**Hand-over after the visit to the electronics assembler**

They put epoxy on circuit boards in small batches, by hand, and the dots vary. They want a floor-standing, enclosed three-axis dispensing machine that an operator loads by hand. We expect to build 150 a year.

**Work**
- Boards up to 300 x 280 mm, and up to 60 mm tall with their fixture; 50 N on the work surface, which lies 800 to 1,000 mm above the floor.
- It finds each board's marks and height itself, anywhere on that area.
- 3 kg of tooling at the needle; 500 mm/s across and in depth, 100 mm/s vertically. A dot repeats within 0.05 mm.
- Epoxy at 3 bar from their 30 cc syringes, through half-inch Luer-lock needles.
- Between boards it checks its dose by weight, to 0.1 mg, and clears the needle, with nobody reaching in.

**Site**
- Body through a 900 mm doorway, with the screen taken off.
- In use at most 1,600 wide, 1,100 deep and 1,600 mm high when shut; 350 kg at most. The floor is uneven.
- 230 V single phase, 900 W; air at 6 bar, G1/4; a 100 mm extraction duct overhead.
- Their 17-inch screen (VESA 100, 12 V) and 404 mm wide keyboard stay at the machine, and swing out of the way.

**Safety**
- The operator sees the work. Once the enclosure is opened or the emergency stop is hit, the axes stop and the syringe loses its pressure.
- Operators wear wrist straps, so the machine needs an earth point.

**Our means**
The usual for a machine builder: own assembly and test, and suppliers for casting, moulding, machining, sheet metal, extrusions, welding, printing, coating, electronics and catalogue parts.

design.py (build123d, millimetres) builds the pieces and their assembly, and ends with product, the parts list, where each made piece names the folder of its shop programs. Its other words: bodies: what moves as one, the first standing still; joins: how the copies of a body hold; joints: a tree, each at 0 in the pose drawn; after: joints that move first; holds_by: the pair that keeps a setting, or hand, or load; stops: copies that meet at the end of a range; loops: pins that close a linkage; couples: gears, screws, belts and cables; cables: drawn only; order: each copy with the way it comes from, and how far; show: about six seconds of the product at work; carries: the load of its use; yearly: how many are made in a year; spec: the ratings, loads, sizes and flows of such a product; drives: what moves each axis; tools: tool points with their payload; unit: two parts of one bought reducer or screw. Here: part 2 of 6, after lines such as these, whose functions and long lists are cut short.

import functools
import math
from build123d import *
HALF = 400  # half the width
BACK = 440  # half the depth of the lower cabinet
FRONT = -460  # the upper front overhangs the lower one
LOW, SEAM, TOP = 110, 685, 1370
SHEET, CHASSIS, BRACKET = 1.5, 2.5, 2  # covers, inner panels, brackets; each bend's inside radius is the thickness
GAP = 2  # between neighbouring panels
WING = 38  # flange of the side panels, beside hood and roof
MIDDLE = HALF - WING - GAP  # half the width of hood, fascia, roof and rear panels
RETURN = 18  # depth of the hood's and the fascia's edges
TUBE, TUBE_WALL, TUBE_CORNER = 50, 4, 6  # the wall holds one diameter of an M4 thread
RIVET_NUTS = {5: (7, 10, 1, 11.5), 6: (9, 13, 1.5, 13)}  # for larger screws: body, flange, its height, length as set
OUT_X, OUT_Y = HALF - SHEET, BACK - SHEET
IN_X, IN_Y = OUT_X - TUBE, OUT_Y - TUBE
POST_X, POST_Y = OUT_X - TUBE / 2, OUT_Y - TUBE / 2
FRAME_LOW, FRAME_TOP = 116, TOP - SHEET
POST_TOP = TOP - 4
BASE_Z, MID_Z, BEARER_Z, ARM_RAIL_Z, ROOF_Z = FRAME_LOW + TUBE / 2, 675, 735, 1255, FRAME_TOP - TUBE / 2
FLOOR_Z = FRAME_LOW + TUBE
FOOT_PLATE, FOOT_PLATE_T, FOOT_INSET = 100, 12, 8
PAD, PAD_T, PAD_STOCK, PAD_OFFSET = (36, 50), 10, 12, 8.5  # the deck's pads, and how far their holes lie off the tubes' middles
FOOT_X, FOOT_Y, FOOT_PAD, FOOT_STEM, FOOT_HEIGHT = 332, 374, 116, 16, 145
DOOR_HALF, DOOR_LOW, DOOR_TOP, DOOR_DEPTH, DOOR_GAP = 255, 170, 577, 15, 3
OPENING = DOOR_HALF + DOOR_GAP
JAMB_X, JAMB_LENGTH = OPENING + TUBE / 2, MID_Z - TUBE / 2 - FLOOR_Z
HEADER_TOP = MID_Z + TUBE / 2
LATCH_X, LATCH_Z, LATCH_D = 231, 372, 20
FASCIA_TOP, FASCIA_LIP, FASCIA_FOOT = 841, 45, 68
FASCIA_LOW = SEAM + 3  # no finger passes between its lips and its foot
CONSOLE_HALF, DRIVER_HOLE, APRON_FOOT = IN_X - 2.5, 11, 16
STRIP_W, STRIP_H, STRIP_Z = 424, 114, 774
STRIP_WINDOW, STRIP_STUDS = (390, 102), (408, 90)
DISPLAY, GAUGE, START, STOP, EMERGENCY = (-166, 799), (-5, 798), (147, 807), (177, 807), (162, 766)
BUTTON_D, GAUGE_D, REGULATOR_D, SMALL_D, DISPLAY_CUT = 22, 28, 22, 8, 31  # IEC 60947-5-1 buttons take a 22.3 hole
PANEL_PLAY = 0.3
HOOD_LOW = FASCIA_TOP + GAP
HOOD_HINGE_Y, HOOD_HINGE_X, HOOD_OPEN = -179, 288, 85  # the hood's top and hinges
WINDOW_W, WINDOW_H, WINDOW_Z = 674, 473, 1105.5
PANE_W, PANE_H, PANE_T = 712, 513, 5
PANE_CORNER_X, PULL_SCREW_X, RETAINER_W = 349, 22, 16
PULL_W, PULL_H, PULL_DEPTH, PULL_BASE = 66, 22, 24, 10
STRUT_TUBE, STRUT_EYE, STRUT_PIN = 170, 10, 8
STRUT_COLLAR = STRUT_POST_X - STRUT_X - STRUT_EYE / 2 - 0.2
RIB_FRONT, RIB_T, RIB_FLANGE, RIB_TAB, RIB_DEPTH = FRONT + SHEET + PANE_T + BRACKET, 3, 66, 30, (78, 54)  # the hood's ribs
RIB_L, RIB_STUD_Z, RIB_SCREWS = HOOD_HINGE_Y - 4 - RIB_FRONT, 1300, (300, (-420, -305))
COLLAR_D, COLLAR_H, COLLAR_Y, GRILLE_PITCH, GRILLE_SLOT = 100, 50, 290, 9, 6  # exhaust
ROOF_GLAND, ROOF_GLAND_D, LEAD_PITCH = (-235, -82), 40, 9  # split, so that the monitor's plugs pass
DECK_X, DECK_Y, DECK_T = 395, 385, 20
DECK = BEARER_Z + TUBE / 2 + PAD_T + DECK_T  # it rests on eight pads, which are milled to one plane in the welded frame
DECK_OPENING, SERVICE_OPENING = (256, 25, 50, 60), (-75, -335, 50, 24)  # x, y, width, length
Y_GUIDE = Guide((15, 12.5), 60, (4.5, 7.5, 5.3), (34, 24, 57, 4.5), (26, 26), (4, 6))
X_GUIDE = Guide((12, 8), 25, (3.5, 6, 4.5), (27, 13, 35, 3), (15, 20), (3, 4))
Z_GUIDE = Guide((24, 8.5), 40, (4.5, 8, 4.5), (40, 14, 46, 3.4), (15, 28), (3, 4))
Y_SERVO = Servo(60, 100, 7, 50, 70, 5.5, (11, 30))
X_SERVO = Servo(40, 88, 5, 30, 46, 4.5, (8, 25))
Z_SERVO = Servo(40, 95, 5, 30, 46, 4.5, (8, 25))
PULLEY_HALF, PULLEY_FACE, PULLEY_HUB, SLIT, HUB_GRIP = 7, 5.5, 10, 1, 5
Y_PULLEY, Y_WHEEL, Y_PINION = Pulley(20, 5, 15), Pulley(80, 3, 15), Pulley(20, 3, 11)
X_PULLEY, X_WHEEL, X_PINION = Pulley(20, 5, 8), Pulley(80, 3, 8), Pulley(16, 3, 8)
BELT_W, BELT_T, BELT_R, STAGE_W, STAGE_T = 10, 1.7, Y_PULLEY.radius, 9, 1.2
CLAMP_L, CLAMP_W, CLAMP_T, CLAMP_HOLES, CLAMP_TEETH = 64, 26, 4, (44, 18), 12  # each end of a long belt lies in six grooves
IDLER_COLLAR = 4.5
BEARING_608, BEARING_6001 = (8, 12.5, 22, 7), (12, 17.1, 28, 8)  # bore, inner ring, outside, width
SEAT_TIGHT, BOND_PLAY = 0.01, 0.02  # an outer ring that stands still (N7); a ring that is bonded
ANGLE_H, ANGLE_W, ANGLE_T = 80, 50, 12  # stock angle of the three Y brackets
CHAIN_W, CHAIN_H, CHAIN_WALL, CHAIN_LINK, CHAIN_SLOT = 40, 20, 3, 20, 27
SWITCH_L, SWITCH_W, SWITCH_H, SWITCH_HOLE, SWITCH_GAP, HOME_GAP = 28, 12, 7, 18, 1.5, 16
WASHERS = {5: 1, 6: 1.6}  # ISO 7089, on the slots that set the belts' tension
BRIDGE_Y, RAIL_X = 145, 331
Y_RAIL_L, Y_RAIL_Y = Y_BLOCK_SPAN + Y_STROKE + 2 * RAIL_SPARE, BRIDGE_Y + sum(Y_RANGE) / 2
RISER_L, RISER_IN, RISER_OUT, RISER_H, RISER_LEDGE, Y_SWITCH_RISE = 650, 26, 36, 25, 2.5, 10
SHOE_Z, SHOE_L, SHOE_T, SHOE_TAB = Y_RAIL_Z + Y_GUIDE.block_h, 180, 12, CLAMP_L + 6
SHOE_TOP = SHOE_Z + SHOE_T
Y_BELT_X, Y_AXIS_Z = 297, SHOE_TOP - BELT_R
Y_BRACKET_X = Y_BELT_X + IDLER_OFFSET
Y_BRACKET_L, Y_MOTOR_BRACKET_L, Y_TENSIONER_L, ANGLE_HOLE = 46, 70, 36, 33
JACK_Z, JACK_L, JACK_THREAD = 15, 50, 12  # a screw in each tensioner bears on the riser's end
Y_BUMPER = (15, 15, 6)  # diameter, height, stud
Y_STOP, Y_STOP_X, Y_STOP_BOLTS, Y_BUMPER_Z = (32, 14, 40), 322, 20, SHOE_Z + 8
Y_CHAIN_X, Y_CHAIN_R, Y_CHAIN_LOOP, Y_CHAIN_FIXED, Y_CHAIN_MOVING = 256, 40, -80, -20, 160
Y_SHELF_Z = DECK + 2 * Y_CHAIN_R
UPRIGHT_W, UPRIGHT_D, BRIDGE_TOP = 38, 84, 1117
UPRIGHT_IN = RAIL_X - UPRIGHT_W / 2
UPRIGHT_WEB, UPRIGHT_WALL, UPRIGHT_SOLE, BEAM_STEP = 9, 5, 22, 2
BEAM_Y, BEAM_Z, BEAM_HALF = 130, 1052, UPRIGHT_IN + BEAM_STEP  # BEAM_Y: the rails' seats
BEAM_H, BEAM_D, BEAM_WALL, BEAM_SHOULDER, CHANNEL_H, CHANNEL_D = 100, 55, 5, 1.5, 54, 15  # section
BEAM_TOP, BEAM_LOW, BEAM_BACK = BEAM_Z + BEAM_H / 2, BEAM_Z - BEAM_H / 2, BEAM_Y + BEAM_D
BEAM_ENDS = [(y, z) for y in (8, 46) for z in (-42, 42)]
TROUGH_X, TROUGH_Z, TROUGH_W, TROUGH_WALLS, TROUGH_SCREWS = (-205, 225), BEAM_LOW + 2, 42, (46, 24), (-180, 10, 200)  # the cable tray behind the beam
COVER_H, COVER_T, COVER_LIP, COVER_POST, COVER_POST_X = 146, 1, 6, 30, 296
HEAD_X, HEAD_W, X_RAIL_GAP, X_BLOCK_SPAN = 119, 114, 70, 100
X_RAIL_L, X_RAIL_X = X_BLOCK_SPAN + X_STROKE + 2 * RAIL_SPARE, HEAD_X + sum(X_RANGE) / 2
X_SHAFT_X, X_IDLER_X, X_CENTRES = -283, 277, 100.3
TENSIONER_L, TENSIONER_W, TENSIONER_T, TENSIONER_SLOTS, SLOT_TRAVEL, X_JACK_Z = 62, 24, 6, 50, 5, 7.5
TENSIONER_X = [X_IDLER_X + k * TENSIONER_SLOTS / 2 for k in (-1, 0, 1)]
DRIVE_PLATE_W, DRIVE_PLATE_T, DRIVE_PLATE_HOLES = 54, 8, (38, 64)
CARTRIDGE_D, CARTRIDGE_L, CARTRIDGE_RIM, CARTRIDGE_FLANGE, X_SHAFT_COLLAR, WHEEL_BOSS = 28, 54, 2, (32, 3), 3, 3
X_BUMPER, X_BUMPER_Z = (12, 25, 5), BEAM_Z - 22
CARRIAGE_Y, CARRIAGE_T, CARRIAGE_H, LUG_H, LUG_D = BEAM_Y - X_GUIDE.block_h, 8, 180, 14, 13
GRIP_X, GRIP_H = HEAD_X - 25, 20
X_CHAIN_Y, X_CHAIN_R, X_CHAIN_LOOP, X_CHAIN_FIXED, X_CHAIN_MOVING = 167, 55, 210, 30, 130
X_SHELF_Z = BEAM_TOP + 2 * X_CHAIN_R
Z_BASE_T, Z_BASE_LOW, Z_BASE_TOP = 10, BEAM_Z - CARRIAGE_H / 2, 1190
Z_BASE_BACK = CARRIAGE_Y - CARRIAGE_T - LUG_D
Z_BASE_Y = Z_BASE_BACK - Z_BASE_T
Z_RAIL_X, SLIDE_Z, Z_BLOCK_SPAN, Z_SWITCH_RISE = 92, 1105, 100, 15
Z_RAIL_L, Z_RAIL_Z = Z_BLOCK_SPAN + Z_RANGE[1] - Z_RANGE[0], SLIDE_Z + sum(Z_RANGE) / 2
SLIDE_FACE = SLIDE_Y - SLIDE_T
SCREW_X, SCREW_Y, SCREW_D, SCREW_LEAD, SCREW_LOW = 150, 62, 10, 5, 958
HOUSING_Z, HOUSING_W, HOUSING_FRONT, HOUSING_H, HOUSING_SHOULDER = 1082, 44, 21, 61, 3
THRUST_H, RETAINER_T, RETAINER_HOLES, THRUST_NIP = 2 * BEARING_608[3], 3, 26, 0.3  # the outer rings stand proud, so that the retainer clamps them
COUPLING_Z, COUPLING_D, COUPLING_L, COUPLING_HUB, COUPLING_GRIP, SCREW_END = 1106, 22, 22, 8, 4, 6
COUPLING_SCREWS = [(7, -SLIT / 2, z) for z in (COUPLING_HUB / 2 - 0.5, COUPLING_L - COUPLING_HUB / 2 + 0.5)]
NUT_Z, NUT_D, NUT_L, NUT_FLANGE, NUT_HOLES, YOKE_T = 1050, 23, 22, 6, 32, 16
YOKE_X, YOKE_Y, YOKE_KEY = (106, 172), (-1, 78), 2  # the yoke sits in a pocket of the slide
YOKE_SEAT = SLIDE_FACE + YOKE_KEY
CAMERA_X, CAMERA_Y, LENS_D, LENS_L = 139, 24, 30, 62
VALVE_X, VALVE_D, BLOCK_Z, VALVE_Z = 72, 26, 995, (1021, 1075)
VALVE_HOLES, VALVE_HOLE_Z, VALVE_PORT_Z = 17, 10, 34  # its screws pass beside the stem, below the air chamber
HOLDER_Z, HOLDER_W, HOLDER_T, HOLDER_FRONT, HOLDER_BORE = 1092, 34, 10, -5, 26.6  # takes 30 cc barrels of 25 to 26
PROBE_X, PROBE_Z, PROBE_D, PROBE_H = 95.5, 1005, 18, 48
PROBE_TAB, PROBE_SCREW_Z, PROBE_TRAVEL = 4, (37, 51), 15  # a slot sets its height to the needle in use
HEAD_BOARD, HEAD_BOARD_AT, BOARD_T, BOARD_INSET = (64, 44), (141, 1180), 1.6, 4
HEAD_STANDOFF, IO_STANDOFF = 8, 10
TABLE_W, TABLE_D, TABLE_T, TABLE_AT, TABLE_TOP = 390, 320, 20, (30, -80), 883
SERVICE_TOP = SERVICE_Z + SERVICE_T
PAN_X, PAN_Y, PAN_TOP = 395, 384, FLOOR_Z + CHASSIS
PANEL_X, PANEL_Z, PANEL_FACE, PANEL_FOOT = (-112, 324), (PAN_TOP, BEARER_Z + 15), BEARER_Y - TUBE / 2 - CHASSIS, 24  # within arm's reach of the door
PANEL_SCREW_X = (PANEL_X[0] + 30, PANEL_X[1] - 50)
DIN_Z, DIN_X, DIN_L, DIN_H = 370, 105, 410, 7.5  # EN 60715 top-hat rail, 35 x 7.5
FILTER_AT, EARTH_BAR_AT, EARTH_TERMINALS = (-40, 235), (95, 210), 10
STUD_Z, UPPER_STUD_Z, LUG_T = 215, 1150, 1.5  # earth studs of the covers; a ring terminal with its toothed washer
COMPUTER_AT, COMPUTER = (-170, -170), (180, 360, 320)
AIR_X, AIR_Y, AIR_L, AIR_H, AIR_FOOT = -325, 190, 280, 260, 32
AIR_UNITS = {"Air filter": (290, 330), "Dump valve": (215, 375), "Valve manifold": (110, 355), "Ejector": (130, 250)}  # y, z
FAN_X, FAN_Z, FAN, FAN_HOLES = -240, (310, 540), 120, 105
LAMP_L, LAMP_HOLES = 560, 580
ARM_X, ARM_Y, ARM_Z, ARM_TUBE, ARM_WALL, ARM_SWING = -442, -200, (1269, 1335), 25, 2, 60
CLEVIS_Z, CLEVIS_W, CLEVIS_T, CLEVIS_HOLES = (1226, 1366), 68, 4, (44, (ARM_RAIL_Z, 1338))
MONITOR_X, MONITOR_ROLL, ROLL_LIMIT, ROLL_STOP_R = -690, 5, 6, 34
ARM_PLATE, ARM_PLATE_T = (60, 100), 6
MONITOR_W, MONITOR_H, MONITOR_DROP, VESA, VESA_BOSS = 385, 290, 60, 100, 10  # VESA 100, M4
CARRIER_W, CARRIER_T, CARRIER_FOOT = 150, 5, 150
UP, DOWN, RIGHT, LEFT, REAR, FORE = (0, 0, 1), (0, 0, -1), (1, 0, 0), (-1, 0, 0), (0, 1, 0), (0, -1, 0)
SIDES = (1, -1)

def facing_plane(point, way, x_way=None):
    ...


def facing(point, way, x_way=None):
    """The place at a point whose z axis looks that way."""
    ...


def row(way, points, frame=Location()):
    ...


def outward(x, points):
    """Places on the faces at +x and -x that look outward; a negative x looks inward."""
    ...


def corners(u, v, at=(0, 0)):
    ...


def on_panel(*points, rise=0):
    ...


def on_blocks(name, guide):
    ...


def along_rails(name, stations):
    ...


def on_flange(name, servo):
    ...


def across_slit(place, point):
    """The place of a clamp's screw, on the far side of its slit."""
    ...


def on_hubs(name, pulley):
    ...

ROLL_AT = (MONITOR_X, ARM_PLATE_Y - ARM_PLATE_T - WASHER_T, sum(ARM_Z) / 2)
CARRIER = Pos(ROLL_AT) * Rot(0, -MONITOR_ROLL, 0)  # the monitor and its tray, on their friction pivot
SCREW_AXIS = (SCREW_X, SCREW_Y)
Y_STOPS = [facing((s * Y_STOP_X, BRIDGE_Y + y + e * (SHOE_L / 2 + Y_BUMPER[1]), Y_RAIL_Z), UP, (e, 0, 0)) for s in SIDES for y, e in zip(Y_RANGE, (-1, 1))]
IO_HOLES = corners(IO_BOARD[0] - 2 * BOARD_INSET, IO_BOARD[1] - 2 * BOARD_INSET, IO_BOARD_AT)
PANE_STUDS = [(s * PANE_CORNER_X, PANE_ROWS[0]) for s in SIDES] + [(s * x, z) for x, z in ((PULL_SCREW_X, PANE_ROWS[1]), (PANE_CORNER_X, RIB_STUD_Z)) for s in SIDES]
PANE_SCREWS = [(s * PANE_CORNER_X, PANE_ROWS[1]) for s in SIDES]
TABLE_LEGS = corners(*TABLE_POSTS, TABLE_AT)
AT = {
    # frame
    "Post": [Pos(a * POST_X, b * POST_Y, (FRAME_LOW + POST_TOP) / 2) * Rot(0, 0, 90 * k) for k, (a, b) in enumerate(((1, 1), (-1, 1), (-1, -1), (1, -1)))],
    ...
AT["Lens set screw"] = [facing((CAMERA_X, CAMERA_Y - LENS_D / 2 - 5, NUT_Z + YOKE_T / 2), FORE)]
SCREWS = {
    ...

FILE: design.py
    "Y stop bolt": ("ISO4762 M6x55", Y_STOP[2], [place * Pos(s * Y_STOP_BOLTS / 2, Y_STOP[1] / 2, 0) for place in Y_STOPS for s in SIDES]),
    "Y hub screw": ("ISO4762 M4x12", HUB_GRIP, on_hubs("Y wheel", Y_WHEEL) + on_hubs("Y pulley", Y_PULLEY)),
    "Pinion screw": ("ISO4762 M4x12", HUB_GRIP, on_hubs("Y pinion", Y_PINION) + on_hubs("X pinion", X_PINION)),
    "Y jack screw": (f"ISO4017 M5x{JACK_L}", 0, row(FORE, [(s * (Y_BRACKET_X + ANGLE_T / 2), Y_RAIL_Y - RISER_L / 2 - JACK_L, DECK + JACK_Z) for s in SIDES])),
    "Housing bolt": ("ISO4762 M6x20", ANGLE_T, [place * Pos(ANGLE_HOLE, s * 12, 0) for place in AT["Shaft housing"] for s in SIDES]),
    "Tensioner bolt": ("ISO4762 M6x25", ANGLE_T + WASHERS[6], [place * Pos(ANGLE_HOLE + s * 8, 0, 0) for place in AT["Y tensioner"] for s in SIDES]),
    "Motor bracket bolt": ("ISO4762 M6x25", ANGLE_T + WASHERS[6], [AT["Y motor bracket"][0] * Pos(ANGLE_HOLE + 5, s * 23, 0) for s in SIDES]),
    "Y motor screw": ("ISO4762 M5x16", Y_SERVO.flange, on_flange("Y motor", Y_SERVO)),
    "Y idler screw": ("ISO7380 M5x20", IDLER_COLLAR + BEARING_608[3], AT["Idler pin"][:2]),
    "Y chain fixed screw": ("ISO7380 M4x10", CHAIN_WALL, row(UP, [(Y_CHAIN_X + s * 9, Y_CHAIN_FIXED - 10, DECK) for s in SIDES])),
    "Y chain moving screw": ("ISO7380 M4x8", CHAIN_WALL, row(UP, [(Y_CHAIN_X + s * 9, Y_CHAIN_MOVING - 10, Y_SHELF_Z) for s in SIDES])),
    # bridge
    "Shoe screw": ("ISO4762 M4x12", 7.5, on_blocks("Y block", Y_GUIDE)),
    "Upright bolt": ("ISO4762 M6x16", 5.5, row(DOWN, [(s * RAIL_X, BRIDGE_Y + y, SHOE_TOP) for s in SIDES for y in (-27, 27)])),
    "Beam bolt": ("ISO4762 M6x16", UPRIGHT_WEB - BEAM_STEP, outward(BEAM_HALF, [(BEAM_Y + y, BEAM_Z + z) for y, z in BEAM_ENDS])),
    "Y clamp screw": ("ISO7380 M3x10", CLAMP_T, [place * Pos(u, v, 0) for place in AT["Belt clamp"][:2] for u, v in corners(*CLAMP_HOLES)]),
    "Y head screw": ("ISO4762 M3x20", 14, [AT["Y read head"][0] * Pos(s * 14, 0, 0) for s in SIDES]),
    "Y bracket screw": ("ISO7380 M4x8", CHASSIS, row(LEFT, [(UPRIGHT_IN, Y_CHAIN_MOVING - 10 + s * 11, Y_SHELF_Z + 25) for s in SIDES])),
    "Cover screw": ("ISO7380 M4x8", COVER_T, [place * Pos(0, 0, COVER_POST) for place in AT["Cover standoff"]]),
    "Tray screw": ("ISO7380 M4x6", SHEET, row(REAR, [(x, BEAM_BACK, TROUGH_Z + TROUGH_WALLS[0] - 8) for x in TROUGH_SCREWS])),
    # X axis
    "X rail screw": ("ISO4762 M3x10", X_GUIDE.height - X_GUIDE.sink_depth, along_rails("X rail", X_GUIDE.stations(X_RAIL_L)[::2])),
    "X switch screw": ("ISO4762 M3x12", SWITCH_H, [place * Pos(SWITCH_HOLE, 0, 0) for place in AT["X switch"]]),
    "Drive plate screw": ("ISO7380 M5x16", DRIVE_PLATE_T, [AT["X drive plate"][0] * Pos(u, v, 0) for u, v in corners(*DRIVE_PLATE_HOLES)]),
    "X motor screw": ("ISO4762 M4x18", X_SERVO.flange, on_flange("X motor", X_SERVO)),
    "X idler screw": ("ISO7380 M5x20", IDLER_COLLAR + BEARING_608[3], AT["Idler pin"][2:]),
    "X tensioner screw": ("ISO4762 M5x12", BEAM_WALL + WASHERS[5], row(REAR, [(X_IDLER_X + s * TENSIONER_SLOTS / 2, BEAM_Y + CHANNEL_D, BEAM_Z) for s in SIDES])),
    "X jack screw": ("ISO4762 M3x20", UPRIGHT_IN + UPRIGHT_WEB - X_IDLER_X - TENSIONER_L / 2, [AT["X tensioner"][0] * facing((TENSIONER_L / 2, X_JACK_Z, TENSIONER_T / 2), RIGHT)]),
    "X hub screw": ("ISO4762 M4x12", HUB_GRIP, on_hubs("X wheel", X_WHEEL) + on_hubs("X pulley", X_PULLEY)),
    "X chain fixed screw": ("ISO7380 M4x8", CHAIN_WALL, row(UP, [(X_CHAIN_FIXED + 10, X_CHAIN_Y - 6 + s * 5, BEAM_TOP) for s in SIDES])),
    "X chain moving screw": ("ISO7380 M4x8", CHAIN_WALL, row(UP, [(X_CHAIN_MOVING + 10, X_CHAIN_Y + s * 9, X_SHELF_Z) for s in SIDES])),
    "Carriage screw": ("ISO4762 M3x8", 4.7, on_blocks("X block", X_GUIDE)),
    "Grip screw": ("ISO4762 M4x12", 3.7, row(FORE, [(GRIP_X + s * 12, CARRIAGE_Y, BEAM_Z + 2) for s in SIDES])),
    "X clamp screw": ("ISO7380 M3x10", CLAMP_T, [AT["Belt clamp"][2] * Pos(u, v, 0) for u, v in corners(*CLAMP_HOLES)]),
    "X head screw": ("ISO4762 M3x10", 4.7, row(DOWN, [(s * 14, 0, 0) for s in SIDES], AT["X read head"][0])),
    # Z axis and head
    "Z base screw": ("ISO4762 M4x30", CARRIAGE_T + LUG_D, row(REAR, [(x, Z_BASE_BACK, z) for x, z in corners(90, CARRIAGE_H - LUG_H, (HEAD_X, BEAM_Z))])),
    "Z rail screw": ("ISO4762 M4x12", Z_GUIDE.height - Z_GUIDE.sink_depth, along_rails("Z rail", Z_GUIDE.stations(Z_RAIL_L))),
    "Z switch screw": ("ISO4762 M3x30", SWITCH_H + Z_SWITCH_RISE, [AT["Z switch"][0] * Pos(SWITCH_HOLE, 0, -Z_SWITCH_RISE)]),
    "Z housing screw": ("ISO4762 M4x12", 5.5, row(REAR, [(x, Z_BASE_Y, z) for x, z in corners(33, 20, (SCREW_X, HOUSING_Z + 28))])),
    "Retainer screw": ("ISO7380 M3x8", RETAINER_T + THRUST_NIP, row(DOWN, [(x, y, HOUSING_Z + THRUST_NIP) for x, y in corners(RETAINER_HOLES, RETAINER_HOLES, SCREW_AXIS)])),
    "Z motor screw": ("ISO4762 M4x12", Z_SERVO.flange, on_flange("Z motor", Z_SERVO)),
    "Coupling screw": ("ISO4762 M3x10", COUPLING_GRIP, [across_slit(AT["Coupling"][0], point) for point in COUPLING_SCREWS]),
    "Slide screw": ("ISO4762 M3x10", 6.7, on_blocks("Z block", Z_GUIDE)),
    "Yoke screw": ("ISO4762 M4x12", 3.5, row(REAR, [(x, YOKE_SEAT, NUT_Z + YOKE_T / 2) for x in (110, 119)])),
    "Ball nut screw": ("ISO4762 M4x16", NUT_FLANGE, row(DOWN, [(SCREW_X + s * NUT_HOLES / 2, SCREW_Y, NUT_Z) for s in SIDES])),
    "Holder screw": ("ISO4762 M3x12", 6.5, row(REAR, [(VALVE_X + s * 12.5, SLIDE_FACE, HOLDER_Z + HOLDER_T / 2) for s in SIDES])),
    "Valve screw": ("ISO4762 M4x35", VALVE_D, row(FORE, [(VALVE_X + s * VALVE_HOLES / 2, SLIDE_FACE, VALVE_Z[0] + VALVE_HOLE_Z) for s in SIDES])),
    "Probe screw": ("ISO4762 M3x12", PROBE_TAB, row(FORE, [(PROBE_X, SLIDE_FACE, PROBE_Z + z) for z in PROBE_SCREW_Z])),
    "Shroud screw": ("ISO7380 M3x6", COVER_T, row(FORE, [(CAMERA_X + s * 25, YOKE_Y[0], NUT_Z + YOKE_T / 2) for s in SIDES])),
    "Head cover screw": ("ISO7380 M3x8", SHEET, row(RIGHT, [(HEAD_X + HEAD_W / 2, Z_BASE_Y + Z_BASE_T / 2, z) for z in (1082, 1175)])),
    "X bracket screw": ("ISO7380 M4x10", CHASSIS, row(REAR, [(HEAD_BOARD_AT[0] + s * 20, Z_BASE_BACK, 1152) for s in SIDES])),
    "Head board screw": ("ISO7045 M3x6", BOARD_T, [place * Pos(0, 0, HEAD_STANDOFF) for place in AT["Head standoff"]]),
    # table and service station
    "Table bolt": ("ISO4762 M6x100", TABLE_TOP - DECK - 7, row(UP, [(x, y, DECK) for x, y in TABLE_LEGS])),
    "Service bolt": ("ISO4762 M6x75", SERVICE_TOP - DECK - 6.5, AT["Service post"]),
    "Scale screw": ("ISO4762 M3x10", 3, [AT["Weigh scale"][0] * Pos(0, s * 26, 0) for s in SIDES]),
    # electrics and air
    "Floor screw": ("ISO7380 M4x8", CHASSIS, row(UP, [(x, y, FLOOR_Z) for x, y in corners(2 * POST_X, 600)])),
    "Panel screw": ("ISO7380 M4x10", CHASSIS, row(FORE, [(x, PANEL_FACE + CHASSIS, BEARER_Z) for x in PANEL_SCREW_X])),
    "Panel foot screw": ("ISO7380 M4x8", CHASSIS, row(UP, [(x, PANEL_FACE - PANEL_FOOT + 8, PAN_TOP) for x in (PANEL_X[0] + 13, PANEL_X[1] - 13)])),
    "Amplifier screw": ("ISO7380 M4x8", 3, [place * Pos(0, s * 72, 0) for place in AT["Amplifier"] for s in SIDES]),
    "IO board screw": ("ISO7045 M3x6", BOARD_T, on_panel(*IO_HOLES, rise=IO_STANDOFF - CHASSIS)),
    "DIN screw": ("ISO7380 M4x6", 1, on_panel(*[(DIN_X + x, DIN_Z) for x in (-190, 0, 190)])),
    "Filter screw": ("ISO7380 M4x6", 1, [AT["Mains filter"][0] * Pos(s * 47, 0, 0) for s in SIDES]),
    "Earth screw": ("ISO7380 M4x16", 8, [AT["Earth bar"][0] * Pos(s * (5 * EARTH_TERMINALS + 8), 0, 0) for s in SIDES]),
    "Frame earth screw": ("ISO7380 M4x8", LUG_T, [
        facing((-200, IN_Y, MID_Z), FORE), facing((IN_X, -POST_Y, 1292), LEFT), facing((200, IN_Y, ROOF_Z), FORE), *row(FORE, [(s * POST_X, IN_Y, UPPER_STUD_Z - 50) for s in SIDES])]),
    "Bonding screw": ("ISO7380 M4x10", LUG_T, [facing((200, 130, DECK), UP), facing((200, TABLE_AT[1] + TABLE_D / 2, TABLE_TOP - TABLE_T / 2), REAR)]),
    "Computer screw": ("ISO7380 M4x8", 2, row(UP, [(x, y, PAN_TOP) for x, y in corners(COMPUTER[0] + 24, 280, COMPUTER_AT)])),
    "Air panel screw": ("ISO7380 M4x8", CHASSIS, row(UP, [(AIR_X - AIR_FOOT + 14, AIR_Y + s * 110, PAN_TOP) for s in SIDES])),
    "Air unit screw": ("ISO7380 M4x8", 3, [AT[name][0] * Pos(s * half, 0, 0) for name, half in zip(AIR_UNITS, (28, 24, 48, 38)) for s in SIDES]),
    "Fan screw": ("ISO7380 M4x16", SHEET + 6, row(REAR, [(x, OUT_Y, z) for fan in FAN_Z for x, z in corners(FAN_HOLES, FAN_HOLES, (FAN_X, fan))])),
    "Isolator screw": ("ISO7380 M4x12", SHEET + 4, [AT["Isolator"][0] * Pos(s * 18, s * 18, 0) for s in SIDES]),
    "Lamp screw": ("ISO7380 M4x8", 2, [AT["Work lamp"][0] * Pos(s * LAMP_HOLES / 2, 0, 0) for s in SIDES]),
    "Duct screw": ("ISO7380 M4x8", 2, [AT["Wiring duct"][0] * Pos(s * 200, 0, 0) for s in SIDES]),
    # monitor arm
    "Clevis bolt": ("ISO4762 M6x20", CLEVIS_T, row(LEFT, [(-HALF, ARM_Y + s * CLEVIS_HOLES[0] / 2, z) for s in SIDES for z in CLEVIS_HOLES[1]])),
    "Arm bolt": ("ISO4017 M10x160", CLEVIS_Z[1] - CLEVIS_Z[0], [Pos(ARM_X, ARM_Y, CLEVIS_Z[0])]),
    "Roll bolt": ("ISO4017 M10x35", CARRIER_T, [facing(ROLL_AT, FORE)]),
    "Roll stop screw": ("ISO4762 M5x5", 0, [AT["Arm plate"][0] * Pos(0, ROLL_STOP_R, ARM_PLATE_T)]),
    "Monitor screw": ("ISO7380 M4x12", CARRIER_T, row(REAR, [(u, -CARRIER_T, v) for u, v in corners(VESA, VESA, (0, -MONITOR_DROP))], CARRIER)),
}
AT.update({name: [place * Pos(0, 0, grip) for place in places] for name, (size, grip, places) in SCREWS.items()})


def along_screws(rise, *names):
    """Places on these sets of screws, so far above the face that they enter."""
    return [place * Pos(0, 0, rise) for name in names for place in SCREWS[name][2]]


def behind(depth, *names):
    """Places for their nuts, so far below that face."""
    return [place * facing((0, 0, 0), DOWN) for place in along_screws(-depth, *names)]

# Nuts, washers and lugs that follow their screws
AT.update({
    "Clevis rivet nut": along_screws(-RIVET_NUTS[6][2], "Clevis bolt"),
    "Strut rivet nut": along_screws(-RIVET_NUTS[5][2], "Lower strut screw"),
    "Panel nut": behind(CHASSIS, "Amplifier screw", "DIN screw", "Filter screw", "Earth screw"),
    "Floor nut": behind(CHASSIS, "Computer screw", "Air panel screw", "Panel foot screw"),
    "Air panel nut": behind(CHASSIS, "Air unit screw"),
    "Y chain nut": behind(CHASSIS, "Y chain moving screw"),
    "X chain nut": behind(CHASSIS, "X chain moving screw"),
    "Hood hinge nut": behind(0, "Hood leaf screw"),
    "Rib nut": behind(0, "Rib screw"),
    "Pane nut": row(REAR, [(x, RIB_FRONT + RIB_T * (abs(x) == PANE_CORNER_X and z > WINDOW_Z), z) for x, z in PANE_STUDS + PANE_SCREWS]),
    "X motor nut": behind(DRIVE_PLATE_T, "X motor screw"),
    "Slot washer": along_screws(ANGLE_T, "Tensioner bolt", "Motor bracket bolt"),
    "X tensioner washer": along_screws(BEAM_WALL, "X tensioner screw"),
    "Z switch spacer": along_screws(0, "Z switch screw"),
    "Y switch spacer": along_screws(0, "Y switch screw"),
    "Earth lug": [place * Pos(0, 0, SHEET) for place in AT["Earth stud"]] + along_screws(0, "Frame earth screw", "Bonding screw"),
    "Earth nut": [place * Pos(0, 0, SHEET + LUG_T) for place in AT["Earth stud"]],
})


# ---------------------------------------------------------------- features

CUT = Mode.SUBTRACT
PITCH = {3: 0.5, 4: 0.7, 5: 0.8, 6: 1, 8: 1.25, 10: 1.5, 16: 2}
CLEARANCE = {3: 3.4, 4: 4.5, 5: 5.5, 6: 6.6, 10: 10.5}
COUNTERBORE = {3: 6.5, 4: 8, 5: 10, 6: 11}
CLINCH_HOLE, STANDOFF_HOLE, STUD_HOLE, DOWEL, BUSH_BORE = {4: 5.4, 5: 6.4}, 4.2, 4, 6, 5.3
DOWEL_SLOT, DOWEL_SLOT_DEPTH = (DOWEL + 2, DOWEL + 0.04), 12  # length and width, for an ISO 2338 m6 pin


def about(size, middle=0):
    return middle - size / 2, middle + size / 2


def block(x, y, z, mode=Mode.ADD):
    """A box between two x, two y and two z."""
    with Locations((min(x), min(y), min(z))):
        Box(*(abs(b - a) for a, b in (x, y, z)), align=Align.MIN, mode=mode)


def barrel(d, z, mode=Mode.ADD):
    """A cylinder on the z axis, between two z."""
    with Locations((0, 0, sum(z) / 2)):
        Cylinder(d / 2, abs(z[1] - z[0]), mode=mode)


def turned(*profile, mode=Mode.ADD):
    """A body of revolution about z, from (radius, z) corners."""
    with BuildSketch(Plane.XZ) as section:
        Polygon(*profile, align=None)
    revolve(section.sketch, Axis.Z, mode=mode)


def hexagon(flats, z):
    with BuildSketch(Plane.XY.offset(z[0])) as section:
        RegularPolygon(flats / 2, 6, major_radius=False)
    extrude(section.sketch, z[1] - z[0])


def pad(plane, size, radius, span, at=(0, 0), mode=Mode.ADD):
    """A rectangle with round corners, drawn on a plane and extruded between two offsets from it."""
    with BuildSketch(plane.offset(span[0])) as outline:
        with Locations(at):
            RectangleRounded(*size, radius)
    extrude(outline.sketch, span[1] - span[0], mode=mode)


def slot(plane, length, width, span, *points, angle=0):
    with BuildSketch(plane.offset(span[0])) as outline:
        with Locations(*points):
            SlotOverall(length, width, rotation=angle)
    extrude(outline.sketch, span[1] - span[0], mode=CUT)


def folded(plane, path, span, t=SHEET):
    """Folded sheet. The path runs over the corners of one face, the metal lies to its left, and span is the width along the bends."""
    points = [Vector(point) for point in path]
    ways = [(b - a).normalized() for a, b in zip(points, points[1:])]
    lefts = [Vector(-way.Y, way.X) for way in ways]
    mitres = [lefts[0], *((a + b) / (1 + a.dot(b)) for a, b in zip(lefts, lefts[1:])), lefts[-1]]
    others = [point + mitre * t for point, mitre in zip(points, mitres)]
    with BuildSketch(plane.offset(min(span))) as section:
        Polygon(*points, *others[::-1], align=None)
        for k in range(1, len(points) - 1):
            inside, outside = (others[k], points[k]) if ways[k - 1].cross(ways[k]).Z > 0 else (points[k], others[k])
            fillet(section.vertices().sort_by_distance(inside)[0], t)
            fillet(section.vertices().sort_by_distance(outside)[0], 2 * t)
    extrude(section.sketch, abs(span[1] - span[0]), dir=plane.z_dir)


def metric(size):
    """Diameter and length of a screw such as ISO4762 M4x12."""
    return tuple(map(int, size.split("M")[1].split("x")))


def on_piece(part, piece, places, reach=0.0):
    """Those of the places that touch a copy of the piece, in its own coordinates: one piece serves all its places."""
    box, found = part.part.bounding_box(), {}
    for own in (copy.inverse() * place for copy in AT[piece] for place in places):
        ends = own.position, (own * Pos(0, 0, reach)).position
        if all(min(a, b) < high + 0.1 and max(a, b) > low - 0.1 for a, b, low, high in zip(*ends, box.min, box.max)):
            found[tuple(round(v, 1) for v in ends[0])] = own
    return list(found.values())


def bored(part, piece, d, depth, *names):
    """Plain holes for the copies of these pieces, that deep to both sides of each one's origin."""
    with Locations(*on_piece(part, piece, [place for name in names for place in AT[name]], -depth)):
        Hole(d / 2, depth)


def clear(part, piece, *names, play=0.0):
    """Clearance holes for these sets of screws."""
    for name in names:
        size, grip, places = SCREWS[name]
        with Locations(*[place * Pos(0, 0, grip / 2) for place in on_piece(part, piece, places, grip)]):
            Hole((CLEARANCE[metric(size)[0]] + play) / 2, grip / 2 + 0.5)


def counterbored(part, piece, *names, sink=8):
    """Counterbored clearance holes for these sets of screws."""
    for name in names:
        size, grip, places = SCREWS[name]
        d = metric(size)[0]
        with Locations(*[place * Pos(0, 0, grip + sink) for place in on_piece(part, piece, places, grip)]):
            CounterBoreHole(CLEARANCE[d] / 2, COUNTERBORE[d] / 2, sink, grip + sink)


def threaded(places, d, engaged, wall=None):
    """Tapped holes through a wall, or blind with room for the tap and a deeper core hole."""
    depth = wall or math.ceil(2 * (engaged + 1.5 * PITCH[d])) / 2
    with Locations(*places):
        barrel(d, (-depth, 0), CUT)
        if not wall:
            barrel(d - PITCH[d], (-depth - math.ceil(4 * PITCH[d]) / 2, 0), CUT)


def tapped(part, piece, *names, wall=None):
    """Tapped holes for these sets of screws."""
    for name in names:
        size, grip, places = SCREWS[name]
        d, length = metric(size)
        threaded(on_piece(part, piece, places), d, length - grip, wall)


def dowel_hole(span):
    """A reamed hole between two heights; a blind one ends in the drill's point."""
    barrel(DOWEL, span, CUT)
    with Locations((0, 0, span[1])):
        Cone(DOWEL / 2, 0, 0.3 * DOWEL, align=(Align.CENTER, Align.CENTER, Align.MIN), mode=CUT)


def doweled(part, piece, name, span):
    """Holes for these dowels, between two heights over each one's foot."""
    with Locations(*on_piece(part, piece, AT[name], span[1])):
        dowel_hole(span)


def hole_and_slot(part, piece, name, span):
    """For a pair of dowels: a reamed hole that places the piece, and a slot that points at it and keeps the piece from turning."""
    near, far = sorted(on_piece(part, piece, AT[name], span[1]), key=lambda place: sum(place.position))
    with Locations(near):
        dowel_hole(span)
    mouth = Plane(far.position, far.position - near.position, far.z_axis.direction).offset(span[0])
    slot(mouth, *DOWEL_SLOT, (0, DOWEL_SLOT_DEPTH), (0, 0))


def tube(length, side=TUBE, wall=TUBE_WALL, corner=TUBE_CORNER, start=None):
    with BuildSketch(Plane.XY.offset(-length / 2 if start is None else start)) as section:
        RectangleRounded(side, side, corner)
        RectangleRounded(side - 2 * wall, side - 2 * wall, corner - wall, mode=CUT)
    extrude(section.sketch, length)


def stock_angle(length):
    """A length of angle that stands on z = 0, its upright's face at x = 0 and its foot toward +x."""
    with BuildSketch(Plane.XZ) as section:
        Rectangle(ANGLE_T, ANGLE_H, align=Align.MIN)
        Rectangle(ANGLE_W, ANGLE_T, align=Align.MIN)
    extrude(section.sketch, length / 2, both=True)


# ---------------------------------------------------------------- frame


def make_post():
    with BuildPart() as part:
        tube(POST_TOP - FRAME_LOW)
        tapped(part, "Post", "Upper side screw", "Lower side screw", "Duct screw", "Frame earth screw", wall=TUBE_WALL)
        bored(part, "Post", RIVET_NUTS[5][0], TUBE_WALL + 1, "Strut rivet nut")
        threaded(on_piece(part, "Post", AT["Corner standoff"]), 4, 0, TUBE_WALL)
    return part.part


def make_base_side_rail():
    with BuildPart() as part:
        tube(2 * IN_Y)
        tapped(part, "Base side rail", "Lower side screw", "Floor screw", wall=TUBE_WALL)
    return part.part


def make_deck_side_rail():
    with BuildPart() as part:
        tube(2 * IN_Y)
        tapped(part, "Deck side rail", "Upper side screw", wall=TUBE_WALL)
    return part.part


def make_roof_side_rail():
    with BuildPart() as part:
        tube(2 * IN_Y)
        tapped(part, "Roof side rail", "Upper side screw", "Hood switch screw", wall=TUBE_WALL)
        bored(part, "Roof side rail", RIVET_NUTS[6][0], TUBE_WALL + 1, "Clevis rivet nut")
    return part.part


def make_arm_rail():
    with BuildPart() as part:
        tube(2 * IN_Y)
        bored(part, "Arm rail", RIVET_NUTS[6][0], TUBE_WALL + 1, "Clevis rivet nut")
    return part.part


def make_base_cross_rail():
    with BuildPart() as part:
        tube(2 * IN_X)
        tapped(part, "Base cross rail", "Sill screw", "Lower rear screw", wall=TUBE_WALL)
    return part.part


def make_mid_cross_rail():
    with BuildPart() as part:
        tube(2 * IN_X)
        tapped(part, "Mid cross rail", "Front screw", "Header screw", "Fascia screw", "Upper rear screw", "Lower rear screw", "Frame earth screw", wall=TUBE_WALL)
    return part.part


def make_deck_bearer():
    with BuildPart() as part:
        tube(2 * IN_X)
        tapped(part, "Deck bearer", "Panel screw", wall=TUBE_WALL)
    return part.part


def make_roof_cross_rail():
    with BuildPart() as part:
        tube(2 * IN_X)
        tapped(part, "Roof cross rail", "Roof screw", "Upper rear screw", "Hood post screw", "Lamp screw", "Frame earth screw", wall=TUBE_WALL)
    return part.part


def make_jamb():
    with BuildPart() as part:
        tube(JAMB_LENGTH)
        tapped(part, "Jamb", "Front screw", "Door post screw", wall=TUBE_WALL)
    return part.part


def make_foot_plate():
    middle = (OUT_X - FOOT_INSET - FOOT_PLATE / 2 - FOOT_X, OUT_Y - FOOT_INSET - FOOT_PLATE / 2 - FOOT_Y)
    with BuildPart() as part:
        with BuildSketch():
            with Locations(middle):
                RectangleRounded(FOOT_PLATE, FOOT_PLATE, 6)
        extrude(amount=FOOT_PLATE_T)
        Hole(FOOT_STEM / 2)  # M16; the nut below locks the foot
    return part.part


def make_deck_pad():
    with BuildPart() as part:
        pad(Plane.XY, PAD, 3, (0, PAD_T))
        tapped(part, "Deck pad", "Deck bolt", wall=PAD_T)
    return part.part


# ---------------------------------------------------------------- covers

BEND = 2 * SHEET  # what a bend takes from the outside of a cover


def upper_side():
    """The right one: a flange of one width runs up the front, over the top and down the back."""
    height = TOP - SEAM
    folded(Plane.XY, [(-WING, FRONT), (0, FRONT), (0, BACK), (-WING, BACK)], (GAP / 2, height - BEND))
    folded(Plane.ZX, [(height, -WING), (height, 0), (GAP / 2, 0)], (FRONT + BEND, BACK - BEND))


def make_right_upper_side():
    with BuildPart() as part:
        upper_side()
        bored(part, "Right upper side", STUD_HOLE, SHEET + 0.5, "Earth stud")
        clear(part, "Right upper side", "Upper side screw", "Corner screw")
    return part.part


def make_left_upper_side():
    with BuildPart() as part:
        upper_side()
        mirror(about=Plane.YZ, mode=Mode.REPLACE)
        bored(part, "Left upper side", STUD_HOLE, SHEET + 0.5, "Earth stud")
        clear(part, "Left upper side", "Upper side screw", "Corner screw")
        bored(part, "Left upper side", RIVET_NUTS[6][1] + 1, 2 * SHEET, "Clevis rivet nut")  # the clevis bears on their flanges
    return part.part


def lower_side():
    """The right one: its wide front flange is the panel beside the door."""
    folded(Plane.XY, [(OPENING - HALF, -BACK), (0, -BACK), (0, BACK), (-WING, BACK)], (0, SEAM - LOW - GAP / 2))


def make_right_lower_side():
    with BuildPart() as part:
        lower_side()
        bored(part, "Right lower side", STUD_HOLE, SHEET + 0.5, "Earth stud")
        clear(part, "Right lower side", "Lower side screw", "Front screw")
    return part.part


def make_left_lower_side():
    with BuildPart() as part:
        lower_side()
        mirror(about=Plane.YZ, mode=Mode.REPLACE)
        bored(part, "Left lower side", STUD_HOLE, SHEET + 0.5, "Earth stud")
        clear(part, "Left lower side", "Lower side screw", "Front screw", "Door post screw")
    return part.part


def make_roof():
    with BuildPart() as part:
        block(about(2 * MIDDLE), (HOOD_HINGE_Y + GAP / 2, BACK), (0, SHEET))
        with BuildSketch(), Locations((0, COLLAR_Y)):
            for k in range(-4, 5):  # finger guard under the exhaust collar
                with Locations((0, GRILLE_PITCH * k)):
                    SlotOverall(round(2 * math.sqrt((COLLAR_D / 2 - 4) ** 2 - (GRILLE_PITCH * k) ** 2)) - 4, GRILLE_SLOT)
        extrude(amount=SHEET, mode=CUT)
        bored(part, "Roof", ROOF_GLAND_D + PANEL_PLAY, SHEET, "Roof gland")
        bored(part, "Roof", STUD_HOLE, SHEET + 0.5, "Earth stud")
        clear(part, "Roof", "Roof screw", "Hood post screw")
    return part.part


def make_exhaust_collar():  # for a 100 mm duct
    with BuildPart() as part:
        with BuildSketch():
            Circle(COLLAR_D / 2)
            Circle(COLLAR_D / 2 - 2, mode=CUT)
        extrude(amount=COLLAR_H)
    return part.part


def make_upper_rear_panel():
    with BuildPart() as part:
        block(about(2 * MIDDLE), (0, SHEET), (GAP / 2, FRAME_TOP - MID_Z - GAP / 2))
        bored(part, "Upper rear panel", STUD_HOLE, SHEET + 0.5, "Earth stud")
        clear(part, "Upper rear panel", "Upper rear screw")
    return part.part


def make_lower_rear_panel():
    with BuildPart() as part:
        block(about(2 * MIDDLE), (0, SHEET), (0, MID_Z - LOW - GAP / 2))
        bored(part, "Lower rear panel", FAN - 6, SHEET, "Fan")
        bored(part, "Lower rear panel", 16.3, SHEET, "Gland", "Air inlet")
        bored(part, "Lower rear panel", 9, SHEET, "Isolator")
        bored(part, "Lower rear panel", STUD_HOLE, SHEET + 0.5, "Earth stud")
        clear(part, "Lower rear panel", "Lower rear screw", "Fan screw", "Isolator screw")
    return part.part


def make_header():
    low = DOOR_TOP + DOOR_GAP - HEADER_TOP
    with BuildPart() as part:  # its lip is the door's stop
        folded(Plane.YZ, [(0, 0), (0, low), (DOOR_DEPTH, low), (DOOR_DEPTH, low - 15)], about(2 * (OPENING - GAP / 2)))
        clear(part, "Header", "Header screw")
    return part.part


def make_sill():
    top = FLOOR_Z + SHEET - LOW
    with BuildPart() as part:
        folded(Plane.YZ, [(TUBE - 4, top), (0, top), (0, 0)], about(2 * (OPENING - GAP / 2)))
        clear(part, "Sill", "Sill screw")
    return part.part


def make_door():
    w, h = DOOR_HALF, (DOOR_TOP - DOOR_LOW) / 2
    with BuildPart() as part:
        folded(Plane.XY, [(-w, DOOR_DEPTH), (-w, 0), (w, 0), (w, DOOR_DEPTH)], about(2 * (h - BEND)))
        folded(Plane.YZ, [(DOOR_DEPTH, h), (0, h), (0, -h), (DOOR_DEPTH, -h)], about(2 * (w - BEND)))
        bored(part, "Door", LATCH_D + PANEL_PLAY, SHEET, "Latch housing")
        bored(part, "Door", STUD_HOLE, SHEET + 0.5, "Earth stud")
        clear(part, "Door", "Door leaf screw")
    return part.part


def make_fascia():
    height, notch = FASCIA_TOP - FASCIA_LOW, HEADER_TOP - FASCIA_LOW
    with BuildPart() as part:
        folded(Plane.XY, [(-MIDDLE, RETURN), (-MIDDLE, 0), (MIDDLE, 0), (MIDDLE, RETURN)], (BEND, height - BEND))
        block(about(2 * OPENING), (0, SHEET), (0, notch + BEND + SHEET), CUT)
        for span in ((OPENING, MIDDLE - BEND), (BEND - MIDDLE, -OPENING)):  # lips close the overhang from below
            folded(Plane.YZ, [(0, notch), (0, 0), (RETURN, 0)], span)
        folded(Plane.YZ, [(0, height / 2), (0, notch), (FASCIA_FOOT, notch)], about(2 * (OPENING - GAP)))
        folded(Plane.YZ, [(FASCIA_LIP, height), (0, height), (0, height / 2)], about(2 * CONSOLE_HALF))
        pad(Plane.XZ, STRIP_WINDOW, 4, (-SHEET, 0), (0, STRIP_Z - FASCIA_LOW), CUT)
        bored(part, "Fascia", CLEARANCE[4], SHEET, "Strip nut")
        bored(part, "Fascia", SMALL_D + PANEL_PLAY, SHEET, "Earth point")
        bored(part, "Fascia", STUD_HOLE, SHEET + 0.5, "Earth stud")
        clear(part, "Fascia", "Fascia screw", "Lip screw")
    return part.part


def make_apron():  # closes the console toward the work
    top = FASCIA_TOP - SHEET - DECK
    with BuildPart() as part:
        folded(Plane.YZ, [(FRONT + DECK_Y + FASCIA_LIP - 20, top - SHEET), (0, top - SHEET), (0, 0), (APRON_FOOT, 0)], about(2 * CONSOLE_HALF))
        with Locations(*on_piece(part, "Apron", AT["Fascia screw"], FASCIA_TOP - HEADER_TOP)):  # a driver reaches the fascia's screws through these
            Hole(DRIVER_HOLE / 2, FASCIA_TOP - HEADER_TOP)
        bored(part, "Apron", CLINCH_HOLE[4], SHEET, "Apron nut")
        clear(part, "Apron", "Apron screw")
    return part.part


def make_control_strip():
    with BuildPart() as part:
        with BuildSketch():
            RectangleRounded(STRIP_W, STRIP_H, 4)
            with Locations((DISPLAY[0], DISPLAY[1] - STRIP_Z)):
                Rectangle(DISPLAY_CUT, DISPLAY_CUT, mode=CUT)
        extrude(amount=BRACKET)
        bored(part, "Control strip", BUTTON_D + PANEL_PLAY, BRACKET, "Start button", "Stop button", "Emergency stop", "Regulator")
        bored(part, "Control strip", GAUGE_D + PANEL_PLAY, BRACKET, "Pressure gauge")
        bored(part, "Control strip", SMALL_D + PANEL_PLAY, BRACKET, "Air switch", "Pilot lamp")
        bored(part, "Control strip", STUD_HOLE, BRACKET, "Strip stud")
    return part.part


# ---------------------------------------------------------------- hood


def make_hood():
    depth, low = HOOD_HINGE_Y - GAP / 2 - FRONT, HOOD_LOW - TOP
    with BuildPart() as part:
        folded(Plane.YZ, [(depth, 0), (0, 0), (0, low), (RETURN, low)], about(2 * (MIDDLE - BEND)))
        folded(Plane.XY, [(-MIDDLE, RETURN), (-MIDDLE, 0), (MIDDLE, 0), (MIDDLE, RETURN)], (low + BEND, -BEND))
        block(about(2 * MIDDLE), (BEND, depth), (-SHEET, 0))
        pad(Plane.XZ, (WINDOW_W, WINDOW_H), 2, (-SHEET, 0), (0, WINDOW_Z - TOP), CUT)
        bored(part, "Hood", STUD_HOLE, SHEET, "Pane stud", "Earth stud")
        clear(part, "Hood", "Pane screw", "Pull screw", "Hood leaf screw", "Rib screw", "Hood magnet screw")
    return part.part


def make_pane():
    with BuildPart() as part:
        with BuildSketch():
            RectangleRounded(PANE_W, PANE_H, 3)
        extrude(amount=PANE_T)
        with Locations(*on_piece(part, "Pane", AT["Pane nut"] + AT["Pull screw"], -2 * BRACKET - RIB_T)):
            Hole(5.5 / 2)  # oversize: the pane grows more than the steel
    return part.part


def make_pane_retainer():
    with BuildPart() as part:
        with BuildSketch():
            RectangleRounded(PANE_W, RETAINER_W, 2)
            with Locations(*[(s * x, 0) for s in SIDES for x in (PANE_CORNER_X, PULL_SCREW_X)]):
                Circle(CLEARANCE[4] / 2, mode=CUT)
        extrude(amount=BRACKET)
    return part.part


def make_hood_pull():
    with BuildPart() as part:
        with BuildSketch(Plane.YZ) as section:
            Rectangle(PULL_DEPTH, PULL_H, align=(Align.MAX, Align.MIN))
            with Locations((-PULL_BASE - 2, PULL_H - 5)):  # room for the fingers
                Rectangle(PULL_DEPTH, PULL_H, align=Align.MAX, mode=CUT)
        extrude(amount=PULL_W / 2, both=True)
        tapped(part, "Hood pull", "Pull screw", wall=PULL_BASE + 2)
    return part.part


def hood_rib():
    """The right one: it ties the hood's front to its top, and carries the gas spring's eye and the hinge."""
    bend = 2 * RIB_T
    folded(Plane.ZX, [(0, -RIB_FLANGE), (0, 0), (-20, 0)], (bend, RIB_L), RIB_T)
    folded(Plane.XY, [(-RIB_T, 20), (-RIB_T, 0), (RIB_TAB, 0)], (-RIB_DEPTH[0], -bend), RIB_T)
    with BuildSketch(Plane.YZ) as web:
        Polygon((bend, -bend), (bend, -RIB_DEPTH[0]), (20, -RIB_DEPTH[0]), (RIB_L, -RIB_DEPTH[1]), (RIB_L, -bend), align=None)
    extrude(web.sketch, RIB_T, dir=LEFT)


def rib_holes(part, name):
    bored(part, name, CLINCH_HOLE[5], RIB_T + 0.5, "Strut nut")
    bored(part, name, CLEARANCE[4] + 0.5, RIB_T + 0.5, "Pane nut", "Rib nut", "Hood hinge nut")


def make_right_hood_rib():
    with BuildPart() as part:
        hood_rib()
        rib_holes(part, "Right hood rib")
    return part.part


def make_left_hood_rib():
    with BuildPart() as part:
        hood_rib()
        mirror(about=Plane.YZ, mode=Mode.REPLACE)
        rib_holes(part, "Left hood rib")
    return part.part


def bush(collar, journal, length):
    """A pin for an M5 screw: a collar, and a journal of 8 with a lead-in."""
    bore = BUSH_BORE / 2
    turned((bore, 0), (5.75, 0), (5.75, collar), (journal / 2, collar), (journal / 2, collar + length - 0.3), (journal / 2 - 0.3, collar + length), (bore, collar + length))


def make_strut_bush():
    with BuildPart() as part:
        bush(STRUT_COLLAR, STRUT_PIN - 0.06, STRUT_EYE + 0.4)
    return part.part


# ---------------------------------------------------------------- Y axis


def make_deck():
    with BuildPart() as part:
        with BuildSketch():
            RectangleRounded(2 * DECK_X, 2 * DECK_Y, 5)
            for x, y, width, length in (DECK_OPENING, SERVICE_OPENING):
                with Locations((x, y)):
                    RectangleRounded(width, length, 10, mode=CUT)
        extrude(amount=-DECK_T)
        counterbored(part, "Deck", "Deck bolt")
        tapped(part, "Deck", "Riser bolt", "Housing bolt", "Tensioner bolt", "Motor bracket bolt", "Table bolt", "Service bolt", "Apron screw", "Y chain fixed screw", "Bonding screw")
        doweled(part, "Deck", "Riser dowel", (-10, 10))
    return part.part


def make_riser():
    with BuildPart() as part:
        block((-RISER_IN, RISER_OUT), about(RISER_L), (0, RISER_H + RISER_LEDGE))
        block((-RISER_IN, Y_GUIDE.width / 2), about(RISER_L), (RISER_H, 2 * RISER_H), CUT)  # the rail's seat and datum shoulder
        counterbored(part, "Riser", "Riser bolt")
        tapped(part, "Riser", "Y rail screw", "Y switch screw", "Y stop bolt")
        hole_and_slot(part, "Riser", "Riser dowel", (10, 10 + RISER_H))
    return part.part


def make_y_stop():  # carries a bumper, which meets the end of the bridge's shoe
    width, thickness, height = Y_STOP
    with BuildPart() as part:
        block(about(width), (0, thickness), (0, height))
        clear(part, "Y stop", "Y stop bolt")
        threaded(on_piece(part, "Y stop", AT["Y bumper"]), Y_BUMPER[2], 0, thickness)
    return part.part


def make_shaft_housing():
    outside, width = BEARING_6001[2:]
    with BuildPart() as part:
        stock_angle(Y_BRACKET_L)
        with Locations(facing((0, 0, Y_AXIS_Z - DECK), LEFT)):
            CounterBoreHole(outside / 2 - 3, (outside - SEAT_TIGHT) / 2, width, ANGLE_T)
        chamfer(part.edges().filter_by(GeomType.CIRCLE).group_by(Axis.X)[0], 0.4)
        clear(part, "Shaft housing", "Housing bolt")
    return part.part


def make_y_tensioner():
    with BuildPart() as part:
        stock_angle(Y_TENSIONER_L)
        with Locations(facing((ANGLE_T / 2, Y_TENSIONER_L / 2, JACK_Z), REAR)):  # M5, for the jack screw
            CounterBoreHole(5 / 2, CLEARANCE[5] / 2, Y_TENSIONER_L - JACK_THREAD, Y_TENSIONER_L)
        slot(Plane.XY, CLEARANCE[6] + 2 * SLOT_TRAVEL, CLEARANCE[6], (0, ANGLE_T), (ANGLE_HOLE - 8, 0), (ANGLE_HOLE + 8, 0), angle=90)
        tapped(part, "Y tensioner", "Y idler screw", wall=ANGLE_T)
    return part.part


def make_y_motor_bracket():
    with BuildPart() as part:
        stock_angle(Y_MOTOR_BRACKET_L)
        bored(part, "Y motor bracket", Y_SERVO.pilot + 0.05, ANGLE_T, "Y motor")
        chamfer(part.edges().filter_by(GeomType.CIRCLE).group_by(Axis.X)[0], 0.4)
        slot(Plane.XY, CLEARANCE[6] + SLOT_TRAVEL, CLEARANCE[6], (0, ANGLE_T), *[(ANGLE_HOLE + 5, s * 23) for s in SIDES], angle=90)
        tapped(part, "Y motor bracket", "Y motor screw", wall=ANGLE_T)
    return part.part


def make_cross_shaft():
    r, journal, end = Y_PULLEY.bore / 2, (BEARING_6001[0] - BOND_PLAY) / 2, Y_BRACKET_X + BEARING_6001[3] + 1
    half = [(r, Y_BRACKET_X - 0.3), (r - 0.3, Y_BRACKET_X), (journal, Y_BRACKET_X), (journal, end - 0.5), (journal - 0.5, end), (0, end)]
    with BuildPart() as part:
        turned(*half, *[(x, -z) for x, z in half[::-1]])
    return part.part


def make_idler_pin():
    with BuildPart() as part:
        bush(IDLER_COLLAR, BEARING_608[0] - 0.02, BEARING_608[3] - 0.2)
    return part.part


# ---------------------------------------------------------------- bridge


def belt_teeth(plane):
    """The grooves that the belt's teeth lie in, 5 apart along the plane's x."""
    slot(plane, BELT_W + 3, 3, (-2.2, 0), *[(5 * (k - (CLAMP_TEETH - 1) / 2), 0) for k in range(CLAMP_TEETH)], angle=90)


def make_bridge_shoe():
    tab = Y_BELT_X - RAIL_X - CLAMP_W / 2 - 1
    with BuildPart() as part:
        with BuildSketch() as outline:
            Rectangle(UPRIGHT_W, SHOE_L)
            Rectangle(-tab, SHOE_TAB, align=(Align.MAX, Align.CENTER))
            fillet(outline.vertices().filter_by(lambda v: abs(v.Y) < SHOE_TAB), 6.5)
        extrude(amount=SHOE_T)
        belt_teeth(facing_plane((Y_BELT_X - RAIL_X, 0, SHOE_T), UP, REAR))
        counterbored(part, "Bridge shoe", "Shoe screw", "Upright bolt")
        tapped(part, "Bridge shoe", "Y clamp screw", wall=SHOE_T)
        tapped(part, "Bridge shoe", "Y head screw")
        hole_and_slot(part, "Bridge shoe", "Shoe dowel", (-4, 8))
    return part.part


def make_belt_clamp():
    with BuildPart() as part:
        block(about(CLAMP_L), about(CLAMP_W), (0, CLAMP_T))
        block(about(CLAMP_L), about(BELT_W + 0.6), (0, BELT_T), CUT)
        with GridLocations(*CLAMP_HOLES, 2, 2):
            Hole(CLEARANCE[3] / 2)
    return part.part


def upright():
    """The right one: the beam's end is dowelled to a milled seat, and two pockets lighten it from outside."""
    height, step = BRIDGE_TOP - SHOE_TOP, BEAM_LOW - 1 - SHOE_TOP
    block(about(UPRIGHT_W), about(UPRIGHT_D), (0, height))
    block((-UPRIGHT_W, BEAM_STEP - UPRIGHT_W / 2), about(UPRIGHT_D), (step, height), CUT)
    for low, high in ((UPRIGHT_SOLE + 36, step - 12), (step - 6, height - UPRIGHT_WALL)):
        pad(Plane.YZ, (UPRIGHT_D - 2 * UPRIGHT_WALL, high - low), 9, (UPRIGHT_WEB - UPRIGHT_W / 2, UPRIGHT_W), (0, (low + high) / 2), CUT)


def upright_holes(part, name):
    clear(part, name, "Beam bolt")
    tapped(part, name, "Upright bolt")
    doweled(part, name, "Shoe dowel", (8, 18))
    hole_and_slot(part, name, "Beam dowel", (10, 30))
    threaded(on_piece(part, name, AT["X bumper"] + AT["X stop post"]), X_BUMPER[2], 0, UPRIGHT_WEB - BEAM_STEP)


def make_right_upright():
    with BuildPart() as part:
        upright()
        upright_holes(part, "Right upright")
        clear(part, "Right upright", "X jack screw")
        tapped(part, "Right upright", "Y bracket screw")
    return part.part


def make_left_upright():
    with BuildPart() as part:
        upright()
        mirror(about=Plane.YZ, mode=Mode.REPLACE)
        upright_holes(part, "Left upright")
    return part.part


def make_y_chain_bracket():
    with BuildPart() as part:
        folded(Plane.ZX, [(-CHASSIS, Y_CHAIN_X - CHAIN_W / 2 - UPRIGHT_IN), (-CHASSIS, 0), (36, 0)][::-1], about(40), CHASSIS)
        clear(part, "Y chain bracket", "Y bracket screw")
        bored(part, "Y chain bracket", CLINCH_HOLE[4], CHASSIS + 0.5, "Y chain nut")
    return part.part


def beam_section():
    """The extrusion: two pads for the rails, a channel between them for the belt, and bosses for the end bolts."""
    with BuildSketch(Plane.YZ) as section:
        with Locations((-BEAM_SHOULDER, 0)):
            Rectangle(BEAM_D + BEAM_SHOULDER, BEAM_H, align=(Align.MIN, Align.CENTER))
        Rectangle(2 * CHANNEL_D, CHANNEL_H, mode=CUT)
        with Locations((CHANNEL_D + BEAM_WALL, 0)):
            Rectangle(BEAM_D - CHANNEL_D - 2 * BEAM_WALL, BEAM_H - 2 * BEAM_WALL, align=(Align.MIN, Align.CENTER), mode=CUT)
        with Locations(*[(y + 1, z) for y, z in BEAM_ENDS[2:]]):
            Rectangle(14, 14)
    return section.sketch


def make_beam():
    with BuildPart() as part:
        extrude(beam_section(), BEAM_HALF, both=True)
        block(about(2 * BEAM_HALF), (-BEAM_SHOULDER, 0), (-(X_RAIL_GAP + X_GUIDE.width) / 2, BEAM_H / 2), CUT)  # the rails' seats
        bored(part, "Beam", CARTRIDGE_D, BEAM_D, "X drive plate")
        tapped(part, "Beam", "X rail screw", "X switch screw", "Beam bolt")
        tapped(part, "Beam", "Drive plate screw", "X chain fixed screw", "Tray screw", wall=BEAM_WALL)
        with Locations(*on_piece(part, "Beam", [place * Pos(0, 0, 10) * Rot(180, 0, 0) for place in AT["Beam dowel"]])):
            dowel_hole((0, 11))
        slot(Plane.XZ, CLEARANCE[5] + SLOT_TRAVEL, CLEARANCE[5], (-CHANNEL_D - BEAM_WALL, -CHANNEL_D), *[(x, 0) for x in TENSIONER_X])
        with Locations(*row(REAR, [(x, BEAM_D, 0) for x in TENSIONER_X[::2]])):  # the belt is tensioned from behind, with the cover on
            Hole(17 / 2, BEAM_WALL + 1)
        threaded(on_piece(part, "Beam", AT["Cover standoff"]), 4, 6)
    return part.part


def make_cable_tray():
    with BuildPart() as part:
        folded(Plane.YZ, [(0, TROUGH_WALLS[0]), (0, 0), (TROUGH_W, 0), (TROUGH_W, TROUGH_WALLS[1])], TROUGH_X)
        clear(part, "Cable tray", "Tray screw")
    return part.part


def make_beam_cover():  # unscrewed, it slides out past the right upright with the head in place
    h = COVER_H / 2
    with BuildPart() as part:
        folded(Plane.YZ, [(COVER_LIP, h), (0, h), (0, -h), (COVER_LIP, -h)], about(2 * UPRIGHT_IN), COVER_T)
        clear(part, "Beam cover", "Cover screw")
    return part.part


# ---------------------------------------------------------------- X axis


def make_x_drive_plate():
    above, below = DRIVE_PLATE_HOLES[1] / 2 + 10, X_CENTRES + X_SERVO.side / 2 + 6
    with BuildPart() as part:
        with BuildSketch():
            with Locations((0, (below - above) / 2)):
                RectangleRounded(DRIVE_PLATE_W, above + below, 5)
        extrude(amount=DRIVE_PLATE_T)
        with Locations(facing((0, 0, 0), DOWN)):
            CounterBoreHole(CARTRIDGE_D / 2 + 0.25, CARTRIDGE_FLANGE[0] / 2 + 0.25, CARTRIDGE_FLANGE[1], DRIVE_PLATE_T)
        for width, points in ((X_SERVO.pilot + 0.1, [(0, 0)]), (CLEARANCE[4], X_SERVO.holes)):  # the motor slides, to take and tension its belt
            slot(Plane.XY, width + SLOT_TRAVEL, width, (0, DRIVE_PLATE_T), *[(u, X_CENTRES + v) for u, v in points], angle=90)
        clear(part, "X drive plate", "Drive plate screw")
    return part.part


def make_bearing_cartridge():
    outside, width = BEARING_608[2:]
    r, seat = (CARTRIDGE_D - BOND_PLAY) / 2, CARTRIDGE_RIM + DRIVE_PLATE_T
    with BuildPart() as part:  # a sliding fit in the beam
        turned((0, 0), (r, 0), (r, CARTRIDGE_L - 0.8), (r - 0.5, CARTRIDGE_L), (0, CARTRIDGE_L))
        barrel(CARTRIDGE_FLANGE[0], (seat - CARTRIDGE_FLANGE[1], seat))
        with Locations(facing((0, 0, 0), DOWN), Pos(0, 0, CARTRIDGE_L)):
            CounterBoreHole(outside / 2 - 2, (outside - SEAT_TIGHT) / 2, width, CARTRIDGE_L)
        chamfer(part.edges().filter_by(GeomType.CIRCLE).filter_by(lambda e: abs(e.radius - outside / 2) < 0.1 and abs(e.center().Z - CARTRIDGE_L / 2) > CARTRIDGE_L / 2 - 1), 0.4)
    return part.part
